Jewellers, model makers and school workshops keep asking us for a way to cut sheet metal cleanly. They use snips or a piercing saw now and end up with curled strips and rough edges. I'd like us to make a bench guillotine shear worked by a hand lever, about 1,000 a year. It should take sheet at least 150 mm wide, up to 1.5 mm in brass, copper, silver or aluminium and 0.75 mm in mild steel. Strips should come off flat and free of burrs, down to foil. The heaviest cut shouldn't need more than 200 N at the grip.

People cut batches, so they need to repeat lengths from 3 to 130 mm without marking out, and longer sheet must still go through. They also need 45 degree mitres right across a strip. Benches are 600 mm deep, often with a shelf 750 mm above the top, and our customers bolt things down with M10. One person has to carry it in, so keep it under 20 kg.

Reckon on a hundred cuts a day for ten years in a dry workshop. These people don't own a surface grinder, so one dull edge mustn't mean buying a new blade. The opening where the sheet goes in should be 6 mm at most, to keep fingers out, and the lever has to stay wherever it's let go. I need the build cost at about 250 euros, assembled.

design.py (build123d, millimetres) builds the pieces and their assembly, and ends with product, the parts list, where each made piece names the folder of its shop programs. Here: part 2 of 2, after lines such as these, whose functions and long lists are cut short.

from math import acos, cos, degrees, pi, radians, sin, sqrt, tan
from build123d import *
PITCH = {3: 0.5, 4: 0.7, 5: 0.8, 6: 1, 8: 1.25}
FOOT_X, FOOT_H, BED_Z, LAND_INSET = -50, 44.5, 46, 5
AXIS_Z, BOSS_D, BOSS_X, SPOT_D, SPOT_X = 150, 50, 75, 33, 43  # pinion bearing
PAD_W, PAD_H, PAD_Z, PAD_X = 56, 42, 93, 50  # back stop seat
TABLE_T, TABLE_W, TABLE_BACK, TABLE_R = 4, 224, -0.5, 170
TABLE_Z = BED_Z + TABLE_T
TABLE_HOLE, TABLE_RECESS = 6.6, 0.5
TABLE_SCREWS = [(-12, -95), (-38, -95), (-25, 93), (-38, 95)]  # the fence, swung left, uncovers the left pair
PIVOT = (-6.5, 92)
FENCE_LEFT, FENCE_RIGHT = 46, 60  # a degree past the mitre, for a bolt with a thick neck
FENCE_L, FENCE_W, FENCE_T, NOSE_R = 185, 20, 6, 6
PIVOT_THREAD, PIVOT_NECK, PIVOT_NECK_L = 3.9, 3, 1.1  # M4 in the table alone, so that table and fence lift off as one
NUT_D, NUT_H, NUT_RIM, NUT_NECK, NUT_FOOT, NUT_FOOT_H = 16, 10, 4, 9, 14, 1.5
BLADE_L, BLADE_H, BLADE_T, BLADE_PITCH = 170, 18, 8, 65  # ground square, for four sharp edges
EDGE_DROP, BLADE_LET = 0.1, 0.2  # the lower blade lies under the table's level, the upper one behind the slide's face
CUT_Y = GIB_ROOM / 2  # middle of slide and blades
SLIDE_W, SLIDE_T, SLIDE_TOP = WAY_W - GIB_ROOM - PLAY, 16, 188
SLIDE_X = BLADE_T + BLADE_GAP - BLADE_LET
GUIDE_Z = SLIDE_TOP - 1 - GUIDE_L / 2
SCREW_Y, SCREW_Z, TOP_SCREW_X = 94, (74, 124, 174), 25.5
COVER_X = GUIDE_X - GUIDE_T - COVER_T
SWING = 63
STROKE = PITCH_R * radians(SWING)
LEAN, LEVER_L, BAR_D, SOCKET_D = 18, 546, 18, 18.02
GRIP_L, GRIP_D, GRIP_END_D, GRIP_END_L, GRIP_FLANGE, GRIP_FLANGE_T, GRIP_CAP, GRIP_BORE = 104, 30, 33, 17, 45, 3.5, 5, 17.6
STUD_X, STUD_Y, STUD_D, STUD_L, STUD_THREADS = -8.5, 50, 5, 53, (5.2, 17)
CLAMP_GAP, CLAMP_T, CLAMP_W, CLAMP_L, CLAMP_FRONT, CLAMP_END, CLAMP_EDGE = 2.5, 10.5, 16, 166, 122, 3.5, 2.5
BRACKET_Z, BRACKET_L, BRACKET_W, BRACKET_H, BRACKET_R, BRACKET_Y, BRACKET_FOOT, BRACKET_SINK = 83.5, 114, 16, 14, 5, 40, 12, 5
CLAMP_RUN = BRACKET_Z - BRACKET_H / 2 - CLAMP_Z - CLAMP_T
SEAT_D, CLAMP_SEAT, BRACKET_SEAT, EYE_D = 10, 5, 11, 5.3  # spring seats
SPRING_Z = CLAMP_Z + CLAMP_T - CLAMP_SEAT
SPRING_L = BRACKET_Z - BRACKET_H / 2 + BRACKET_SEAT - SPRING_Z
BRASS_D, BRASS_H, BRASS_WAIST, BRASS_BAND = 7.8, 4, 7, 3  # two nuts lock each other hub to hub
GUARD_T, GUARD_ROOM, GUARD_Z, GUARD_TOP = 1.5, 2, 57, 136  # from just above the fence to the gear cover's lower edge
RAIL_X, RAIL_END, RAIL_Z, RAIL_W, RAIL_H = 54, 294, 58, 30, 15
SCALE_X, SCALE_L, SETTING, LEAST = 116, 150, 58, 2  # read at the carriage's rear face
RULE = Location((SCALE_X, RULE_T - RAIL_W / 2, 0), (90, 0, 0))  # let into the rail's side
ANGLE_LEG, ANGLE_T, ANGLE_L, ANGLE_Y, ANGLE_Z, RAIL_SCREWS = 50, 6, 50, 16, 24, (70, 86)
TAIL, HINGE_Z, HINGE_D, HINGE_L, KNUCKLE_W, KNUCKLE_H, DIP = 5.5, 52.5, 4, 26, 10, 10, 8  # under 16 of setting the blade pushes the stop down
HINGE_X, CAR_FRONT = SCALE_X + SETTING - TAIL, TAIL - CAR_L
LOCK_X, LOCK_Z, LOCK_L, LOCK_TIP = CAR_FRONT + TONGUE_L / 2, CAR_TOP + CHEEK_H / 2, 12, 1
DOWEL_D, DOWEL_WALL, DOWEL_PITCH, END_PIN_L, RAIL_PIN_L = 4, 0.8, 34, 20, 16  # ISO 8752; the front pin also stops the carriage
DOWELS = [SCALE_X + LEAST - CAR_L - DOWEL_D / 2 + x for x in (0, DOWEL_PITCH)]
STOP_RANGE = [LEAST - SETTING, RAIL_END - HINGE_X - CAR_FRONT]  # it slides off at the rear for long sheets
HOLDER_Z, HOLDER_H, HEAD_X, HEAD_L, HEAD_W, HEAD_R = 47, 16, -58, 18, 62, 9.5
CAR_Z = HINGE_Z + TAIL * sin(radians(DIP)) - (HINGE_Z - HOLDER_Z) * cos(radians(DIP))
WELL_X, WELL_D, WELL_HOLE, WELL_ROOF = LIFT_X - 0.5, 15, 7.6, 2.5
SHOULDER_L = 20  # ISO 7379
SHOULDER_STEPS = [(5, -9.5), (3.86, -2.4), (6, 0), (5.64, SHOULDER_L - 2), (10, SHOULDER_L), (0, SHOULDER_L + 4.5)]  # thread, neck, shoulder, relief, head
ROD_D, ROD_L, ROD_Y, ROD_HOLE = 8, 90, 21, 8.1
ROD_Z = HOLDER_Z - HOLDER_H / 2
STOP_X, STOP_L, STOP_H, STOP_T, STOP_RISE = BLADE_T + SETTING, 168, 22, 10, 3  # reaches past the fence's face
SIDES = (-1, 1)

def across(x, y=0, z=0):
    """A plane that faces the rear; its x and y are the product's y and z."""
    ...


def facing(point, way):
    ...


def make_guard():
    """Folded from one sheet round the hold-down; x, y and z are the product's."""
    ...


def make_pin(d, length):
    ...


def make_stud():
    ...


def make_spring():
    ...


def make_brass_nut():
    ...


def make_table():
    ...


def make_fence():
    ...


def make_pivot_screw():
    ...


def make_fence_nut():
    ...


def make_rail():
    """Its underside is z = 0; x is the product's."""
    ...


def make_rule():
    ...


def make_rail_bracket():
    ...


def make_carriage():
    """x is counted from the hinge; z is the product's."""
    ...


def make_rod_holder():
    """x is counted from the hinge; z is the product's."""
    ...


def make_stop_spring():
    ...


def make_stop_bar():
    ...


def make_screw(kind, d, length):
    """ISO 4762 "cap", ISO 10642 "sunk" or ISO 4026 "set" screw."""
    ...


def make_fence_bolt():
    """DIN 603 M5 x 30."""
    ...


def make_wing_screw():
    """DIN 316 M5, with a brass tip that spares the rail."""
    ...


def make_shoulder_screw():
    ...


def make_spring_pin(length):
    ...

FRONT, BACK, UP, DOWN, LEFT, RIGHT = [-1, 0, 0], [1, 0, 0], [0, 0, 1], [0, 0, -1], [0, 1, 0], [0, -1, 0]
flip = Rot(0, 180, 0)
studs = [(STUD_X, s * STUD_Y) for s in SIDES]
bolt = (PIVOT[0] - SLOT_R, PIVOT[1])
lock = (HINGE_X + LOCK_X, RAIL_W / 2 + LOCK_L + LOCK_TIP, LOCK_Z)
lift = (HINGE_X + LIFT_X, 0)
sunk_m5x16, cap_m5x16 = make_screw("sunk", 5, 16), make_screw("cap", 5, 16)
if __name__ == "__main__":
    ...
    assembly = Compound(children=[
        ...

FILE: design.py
        *[Pos(x, y, SPRING_Z - STUD_THREADS[0]) * make_stud() for x, y in studs],  # Stud
        *[Pos(x, y, SPRING_Z) * make_spring() for x, y in studs],  # Spring
        *[Pos(x, y, BRACKET_Z + BRACKET_H / 2) * way * make_brass_nut() for way in (Location(), Pos(0, 0, 2 * BRASS_H) * flip) for x, y in studs],  # Brass nut
        Pos(*PIVOT, BED_Z) * make_table(),  # Table-1
        *[Pos(x, y, TABLE_Z - TABLE_RECESS) * make_screw("sunk", 5, 12) for x, y in TABLE_SCREWS],  # Table screw
        Pos(*PIVOT, TABLE_Z) * make_fence(),  # Fence-1
        Pos(*PIVOT, TABLE_Z) * make_pivot_screw(),  # Pivot screw-1
        Pos(*bolt, BED_Z) * flip * make_fence_bolt(),  # Fence bolt-1
        Pos(*bolt, TABLE_Z + FENCE_T) * make_fence_nut(),  # Fence nut-1
        Location() * make_guard(),  # Guard-1
        *[facing((COVER_X - GUARD_T, s * SCREW_Y, z), FRONT) * cap_m5x16 for s in SIDES for z in SCREW_Z[:2]],  # Guard screw
        Pos(PAD_X, 0, RAIL_Z + RAIL_H) * make_rail_bracket(),  # Rail bracket-1
        *[facing((PAD_X + ANGLE_T, s * ANGLE_Y, RAIL_Z + RAIL_H + ANGLE_Z), BACK) * cap_m5x16 for s in SIDES],  # Rail screw
        *[Pos(x, 0, RAIL_Z + RAIL_H + ANGLE_T) * cap_m5x16 for x in RAIL_SCREWS],  # Rail screw
        Pos(0, 0, RAIL_Z) * make_rail(),  # Rail-1
        Pos(0, 0, RAIL_Z) * RULE * make_rule(),  # Rule-1
        Pos(DOWELS[0], 0, RAIL_Z + RAIL_H + ANGLE_T) * make_spring_pin(END_PIN_L),  # End pin-1
        Pos(DOWELS[1], 0, RAIL_Z + RAIL_H + ANGLE_T) * make_spring_pin(RAIL_PIN_L),  # Rail pin-1
        Pos(HINGE_X, 0, 0) * make_carriage(),  # Carriage-1
        Location(lock, (-90, 0, 0)) * make_wing_screw(),  # Wing screw-1
        Pos(HINGE_X, 0, 0) * make_rod_holder(),  # Rod holder-1
        facing((HINGE_X, RAIL_W / 2, HINGE_Z), RIGHT) * make_pin(HINGE_D, HINGE_L),  # Hinge pin-1
        Pos(*lift, CAR_Z - SHOULDER_L) * make_stop_spring(),  # Stop spring-1
        Pos(*lift, CAR_Z) * flip * make_shoulder_screw(),  # Shoulder screw-1
        *[facing((STOP_X + 0.5, s * ROD_Y, ROD_Z), BACK) * make_pin(ROD_D, ROD_L) for s in SIDES],  # Stop rod
        *[facing((HINGE_X + HEAD_X, s * HEAD_W / 2, ROD_Z), (0, s, 0)) * make_screw("set", 5, 6) for s in SIDES],  # Rod screw
        across(STOP_X, CUT_Y, ROD_Z + STOP_RISE).location * make_stop_bar(),  # Stop bar-1
    ])

    def copies(name, first, last):
        return [f"{name}-{k}" for k in range(first, last + 1)]

    def put(what, way, travel):
        return {"put": [what] if isinstance(what, str) else what, "from": way, "travel": travel}

    def thread(male, d, start, end, x=0, y=0):
        return {"male": male, "d": d, "pitch": PITCH[d], "from": [x, y, start], "to": [x, y, end]}

    def made(folder, material, finish, *threads):
        return {"folder": folder, "material": material, "finish": finish, "threads": list(threads)}

    product = {
        "name": "Hand-lever bench guillotine shear, 160 mm",
        "yearly": 1000,
        "pieces": {
            "Frame": made("frame", "cast iron", "#aeb0ae paint"),
            "Slide": made("slide", "steel C45", "ground steel"),
            "Blade": made("blade", "tool steel D2", "ground steel"),
            "Guide strip": made("guide_strip", "steel C45", "blackened steel"),
            "Gib": made("gib", "steel C45", "ground steel"),
            "Cover": made("cover", "mild steel S235", "blackened steel"),
            "Gear cover": made("gear_cover", "steel DC01", "black paint"),
            "Guard": made("guard", "steel DC01", "black paint"),
            "Pinion shaft": made("pinion_shaft", "case-hardening steel 16MnCr5", "ground steel"),
            "Rack": made("rack", "case-hardening steel 16MnCr5", "steel"),
            "Lever block": made("lever_block", "structural steel S355", "#aeb0ae paint"),
            "Lever bar": made("lever_bar", "structural steel S355", "#aeb0ae paint"),
            "Grip": made("grip", "rubber NBR", "black rubber"),
            "Hold-down bracket": made("hold_down_bracket", "aluminium 6061-T6", "#c4c6c2 paint"),
            "Clamp bar": made("clamp_bar", "mild steel S235", "blackened steel", *[thread(False, 5, 0, CLAMP_T - CLAMP_SEAT, 0, s * STUD_Y) for s in SIDES]),
            "Stud": made("stud", "stainless steel 303", "stainless steel", thread(True, 5, 0, STUD_THREADS[0]), thread(True, 5, STUD_L - STUD_THREADS[1], STUD_L)),
            "Spring": made("spring", "spring steel", "blackened steel"),
            "Brass nut": made("brass_nut", "brass C360", "brass", thread(False, 5, 0, BRASS_H)),
            "Table": made("table", "stainless steel 304", "stainless steel", thread(False, 4, 0, TABLE_T)),
            "Fence": made("fence", "aluminium 6061-T6", "aluminium"),
            "Pivot screw": made("pivot_screw", "stainless steel 303", "stainless steel", thread(True, 4, -PIVOT_THREAD, -PIVOT_NECK_L)),
            "Fence nut": made("fence_nut", "brass C360", "nickel", thread(False, 5, 0, NUT_H)),
            "Rail": made("rail", "aluminium 6061-T6", "aluminium"),
            "Rail bracket": made("rail_bracket", "aluminium 6061-T6", "aluminium"),
            "Carriage": made("carriage", "aluminium 6061-T6", "aluminium"),
            "Rod holder": made("rod_holder", "aluminium 6061-T6", "aluminium"),
            "Stop bar": made("stop_bar", "aluminium 6061-T6", "aluminium"),
            "Stop spring": made("stop_spring", "spring steel", "blackened steel"),
            "Rule": made("rule", "stainless steel 304", "stainless steel"),
            "Bush": {"bought": "flanged composite bush 20 x 23 x 16.5, flange 30", "material": "mild steel strip with sintered bronze and PTFE lining", "finish": "tin-plated steel", "grams": 16},
            "Thrust ring": {"bought": "shim ring 20 x 28 x 2, steel, DIN 988", "material": "steel strip, cold rolled", "finish": "steel", "grams": 4.7},
            "Disc spring": {"bought": "disc spring DIN 2093 C, 40 x 20.4 x 1, pressed from 2.3 to 1.5, 950 N", "material": "spring steel 51CrV4", "finish": "phosphated, dark grey", "grams": 7.3},
            "End pin": {"bought": "slotted spring pin ISO 8752 4 x 20, heavy duty, 11.24 kN", "material": "spring steel", "finish": "oiled spring steel", "grams": 1.2},
            "Rail pin": {"bought": "slotted spring pin ISO 8752 4 x 16, heavy duty, 11.24 kN", "material": "spring steel", "finish": "oiled spring steel", "grams": 0.9},
            "Shoulder screw": {"bought": "shoulder screw 6 x 20, M5, ISO 7379, 12.9", "material": "alloy steel 12.9", "finish": "blackened steel", "grams": 8.2, "threads": [thread(True, 5, *[z for _, z in SHOULDER_STEPS[:2]])]},
            "Fence bolt": {"bought": "carriage bolt M5 x 30, DIN 603, fully threaded", "material": "zinc steel", "finish": "zinc steel", "grams": 6, "threads": [thread(True, 5, -30, -3.5)]},
            "Wing screw": {"bought": "wing screw with brass tip M5 x 12, zinc steel", "material": "malleable iron and steel 4.6", "finish": "zinc steel", "grams": 7.5, "threads": [thread(True, 5, -LOCK_L, 0)]},
            "Hub washer": {"bought": "heavy washer 8.4 x 23 x 4, DIN 6340", "material": "tempered steel", "finish": "blackened steel", "grams": 11},
            "Stop pin": {"bought": "hardened dowel pin 12 m6 x 24, steel, ISO 8734", "material": "bearing steel 100Cr6, hardened", "finish": "ground steel", "grams": 21},
            "Stop rod": {"bought": "ISO2338 8x90", "finish": "stainless steel"},
            "Cover screw": {"bought": "ISO10642 M5x16", "finish": "stainless steel"},
            "Top screw": {"bought": "ISO10642 M5x12", "finish": "stainless steel"},
            "Table screw": {"bought": "ISO10642 M5x12", "finish": "stainless steel"},
            "Lower blade screw": {"bought": "ISO10642 M5x16", "finish": "blackened steel"},
            "Upper blade screw": {"bought": "ISO10642 M5x14", "finish": "blackened steel"},
            "Gear cover screw": {"bought": "ISO10642 M3x8", "finish": "blackened steel"},
            "Bracket screw": {"bought": "ISO4762 M5x30", "finish": "blackened steel"},
            "Rack screw": {"bought": "ISO4762 M5x25"},
            "Rail screw": {"bought": "ISO4762 M5x16"},
            "Hub screw": {"bought": "ISO4762 M8x16"},
            "Guard screw": {"bought": "ISO4762 M5x16"},
            "Hinge pin": {"bought": "ISO2338 4x26", "finish": "stainless steel"},
            "Gap screw": {"bought": "ISO4026 M5x12"},
            "Gib screw": {"bought": "ISO4026 M6x16"},
            "Gib lock screw": {"bought": "ISO4026 M6x6", "finish": "blackened steel"},
            "Rod screw": {"bought": "ISO4026 M5x6"},
        },
        "bodies": {
            "frame": ["Frame-1"],
            "lever": ["Pinion shaft-1", "Lever block-1", "Lever bar-1", "Grip-1", "Hub washer-1", "Hub screw-1", "Disc spring-1", *copies("Thrust ring", 1, 2)],
            "slide": ["Slide-1", "Blade-2", "Rack-1", "Gear cover-1", "Hold-down bracket-1", *copies("Upper blade screw", 1, 3), *copies("Rack screw", 1, 2), *copies("Gear cover screw", 1, 4), *copies("Bracket screw", 1, 2)],
            "clamp": ["Clamp bar-1", *copies("Stud", 1, 2), *copies("Brass nut", 1, 4), *copies("Spring", 1, 2)],
            "fence": ["Fence-1"],
            "fence bolt": ["Fence bolt-1"],
            "fence nut": ["Fence nut-1"],
            "back stop": ["Carriage-1", "Shoulder screw-1", "Stop spring-1"],
            "stop arm": ["Rod holder-1", "Hinge pin-1", "Stop bar-1", *copies("Stop rod", 1, 2), *copies("Rod screw", 1, 2)],
            "wing screw": ["Wing screw-1"],
        },
        "joins": [
            *[[copy, "Frame-1", "press"] for copy in copies("Bush", 1, 2) + copies("Stop pin", 1, 2)],  # the split bushes come oversize and are drawn as fitted
            *[[copy, "Stop bar-1", "press"] for copy in copies("Stop rod", 1, 2)],
            *[[pin, copy, "press"] for pin in ("End pin-1", "Rail pin-1") for copy in ("Rail bracket-1", "Rail-1")],
            ["Hinge pin-1", "Rod holder-1", "press"],
            ["Rule-1", "Rail-1", "glue"],
            ["Lever bar-1", "Lever block-1", "weld"],  # MIG all round: the bevel filled, under a fillet of 3.5
            ["Grip-1", "Lever bar-1", "press"],
        ],
        "joints": [
            {"name": "lever", "type": "hinge", "on": "frame", "moves": "lever", "at": [BOSS_X, 0, AXIS_Z], "axis": BACK, "range": [0, SWING], "holds_by": ["Thrust ring-2", "Bush-2"]},  # stays where it is let go, and parks past upright
            {"name": "cut", "type": "slide", "on": "frame", "moves": "slide", "at": [SLIDE_X + SLIDE_T / 2, CUT_Y, GUIDE_Z], "axis": DOWN, "range": [0, STROKE]},
            {"name": "hold-down", "type": "slide", "on": "slide", "moves": "clamp", "at": [STUD_X, STUD_Y, BRACKET_Z], "axis": UP, "range": [0, CLAMP_RUN]},
            {"name": "fence", "type": "hinge", "on": "frame", "moves": "fence", "at": [*PIVOT, TABLE_Z], "axis": UP, "range": [-FENCE_LEFT, FENCE_RIGHT], "after": {"fence lock": 180}, "holds_by": ["Fence nut-1", "Fence-1"]},
            {"name": "bolt drop", "type": "slide", "on": "fence", "moves": "fence bolt", "at": [*bolt, TABLE_Z], "axis": DOWN, "range": [0, PITCH[5]], "after": {"fence lock": 360}, "holds_by": ["Fence nut-1", "Fence-1"]},  # one turn's drop; it sinks as far as the nut is undone
            {"name": "fence lock", "type": "screw", "on": "fence bolt", "moves": "fence nut", "at": [*bolt, TABLE_Z + FENCE_T], "axis": UP, "pitch": PITCH[5], "range": [0, 26 * 360], "comes_out": True},
            {"name": "back stop", "type": "slide", "on": "frame", "moves": "back stop", "at": [lock[0], 0, RAIL_Z], "axis": BACK, "range": STOP_RANGE, "comes_out": True, "after": {"stop lock": 180}, "holds_by": ["Wing screw-1", "Rail-1"]},
            {"name": "stop dip", "type": "hinge", "on": "back stop", "moves": "stop arm", "at": [HINGE_X, 0, HINGE_Z], "axis": RIGHT, "range": [0, DIP]},
            {"name": "stop lock", "type": "screw", "on": "back stop", "moves": "wing screw", "at": lock, "axis": LEFT, "pitch": PITCH[5], "range": [0, 11 * 360], "comes_out": True},
        ],
        "couples": [{"follows": "cut", "drive": "lever", "ratio": STROKE / SWING, "between": ["Rack-1", "Pinion shaft-1"]}],
        "followers": [{"joint": "hold-down", "between": ["Clamp bar-1", "Table-1"], "toward": -1}, {"joint": "stop dip", "between": ["Stop bar-1", "Blade-2"], "toward": -1}],
        "stops": [
            {"joint": "lever", "at": 0, "between": ["Slide-1", "Stop pin-1"]},
            {"joint": "lever", "at": SWING, "between": ["Slide-1", "Stop pin-1"]},
            {"joint": "hold-down", "at": 0, "between": ["Brass nut-1", "Hold-down bracket-1"]},
            {"joint": "hold-down", "at": CLAMP_RUN, "between": ["Clamp bar-1", "Hold-down bracket-1"]},
            *[{"joint": "fence", "at": angle, "between": ["Fence bolt-1", "Table-1"]} for angle in (-FENCE_LEFT, FENCE_RIGHT)],
            {"joint": "back stop", "at": STOP_RANGE[0], "between": ["Carriage-1", "End pin-1"]},
            *[{"joint": "stop dip", "at": angle, "between": ["Rod holder-1", "Carriage-1"]} for angle in (0, DIP)],
        ],
        "springs": [
            *[{"copy": f"Spring-{k}", "from": ["clamp", [x, y, SPRING_Z]], "to": ["slide", [x, y, SPRING_Z + SPRING_L]]} for k, (x, y) in enumerate(studs, 1)],
            {"copy": "Stop spring-1", "from": ["back stop", [*lift, CAR_Z - SHOULDER_L]], "to": ["stop arm", [*lift, HOLDER_Z - WELL_ROOF]]},
        ],
        "order": [
            {"group": "lever", "steps": [{"put": ["Lever block-1"]}, *[put(copy, [0, sin(radians(LEAN)), cos(radians(LEAN))], GRIP_L) for copy in ("Lever bar-1", "Grip-1")]]},  # welded and painted before the grip goes on
            {"group": "slide", "steps": [
                {"put": ["Slide-1"]}, put("Rack-1", BACK, 20), put(copies("Rack screw", 1, 2), BACK, 30),
                put("Blade-2", FRONT, 20), put(copies("Upper blade screw", 1, 3), FRONT, 20),
                put("Gear cover-1", FRONT, 10), put(copies("Gear cover screw", 1, 4), FRONT, 15)]},
            {"group": "hold-down", "steps": [
                {"put": ["Clamp bar-1"]}, put(copies("Stud", 1, 2), UP, 15), put(copies("Spring", 1, 2), UP, 50),
                put("Hold-down bracket-1", UP, 40), put(copies("Brass nut", 1, 2), UP, 25), put(copies("Brass nut", 3, 4), UP, 25)]},
            {"group": "stop", "steps": [
                {"put": ["Stop bar-1"]}, put(copies("Stop rod", 1, 2), BACK, 15), put("Rod holder-1", BACK, 70), put("Rod screw-1", RIGHT, 10), put("Rod screw-2", LEFT, 10),
                put("Carriage-1", UP, 20), put("Hinge pin-1", LEFT, 30), put("Stop spring-1", DOWN, 20), put("Shoulder screw-1", DOWN, 35), put("Wing screw-1", LEFT, 15)]},
            {"group": "rail", "steps": [
                {"put": ["Rail-1"]}, put("Rule-1", RIGHT, 5), put("Rail bracket-1", UP, 10), put(["End pin-1", "Rail pin-1"], UP, 70), put(copies("Rail screw", 3, 4), UP, 65)]},
            {"put": ["Frame-1"]}, put("Bush-1", FRONT, 60), put("Bush-2", BACK, 20), put(copies("Stop pin", 1, 2), FRONT, 45),
            put(copies("Gap screw", 1, 6), FRONT, 60), put("Blade-1", BACK, 100), put(copies("Lower blade screw", 1, 3), BACK, 100),
            put("Thrust ring-1", FRONT, 50), put("Pinion shaft-1", FRONT, 110), put("Gib-1", FRONT, 30), put("@slide", FRONT, 90), put(copies("Gib screw", 1, 2), RIGHT, 35), put(copies("Gib lock screw", 1, 2), RIGHT, 20),
            put(copies("Guide strip", 1, 2), FRONT, 20), put("Cover-1", FRONT, 40), put(copies("Cover screw", 1, 2), FRONT, 20), put(copies("Top screw", 1, 2), UP, 15),
            put("@hold-down", FRONT, 70), put(copies("Bracket screw", 1, 2), FRONT, 40),
            put("Table-1", FRONT, 60), put(copies("Table screw", 1, 4), UP, 15),
            put("Fence-1", UP, 150), put("Pivot screw-1", UP, 25), put("Fence bolt-1", DOWN, 35), put("Fence nut-1", UP, 25),
            put("Guard-1", FRONT, 40), put(copies("Guard screw", 1, 4), FRONT, 20),
            put("@rail", BACK, 50), put(copies("Rail screw", 1, 2), BACK, 25), put("@stop", BACK, 235),
            put("Thrust ring-2", BACK, 35), put("Disc spring-1", BACK, 35), put("@lever", BACK, 30), put("Hub washer-1", BACK, 10), put("Hub screw-1", BACK, 20),
        ],
        "show": [
            {"move": {"lever": SWING}, "seconds": 1.4}, {"move": {"lever": 0}, "seconds": 1},
            {"move": {"fence lock": 180, "stop lock": 180}, "seconds": 0.4}, {"move": {"fence": -30, "back stop": 5 - SETTING}, "seconds": 1}, {"move": {"fence lock": 0, "stop lock": 0}, "seconds": 0.4},
            {"move": {"lever": SWING}, "seconds": 1.2}, {"move": {"lever": 0}, "seconds": 0.9},
        ],
        "stands": False,
        "mounted": ["Frame-1"],
        "spec": {
            "work": [{"drive": "lever", "by": "arm", "out": "cut", "travel": 13, "newtons": 5400}],
            "loads": [{"joint": "lever", "newtons": 200}, {"on": "Blade-1", "newtons": 5400, "way": DOWN, "at": [BLADE_T, 0, TABLE_Z - EDGE_DROP]}],
            "size": [486, 336, 674],
            "grams": 17500,
            "mates": [["Frame-1", "four bench bolts"]],
        },
    }
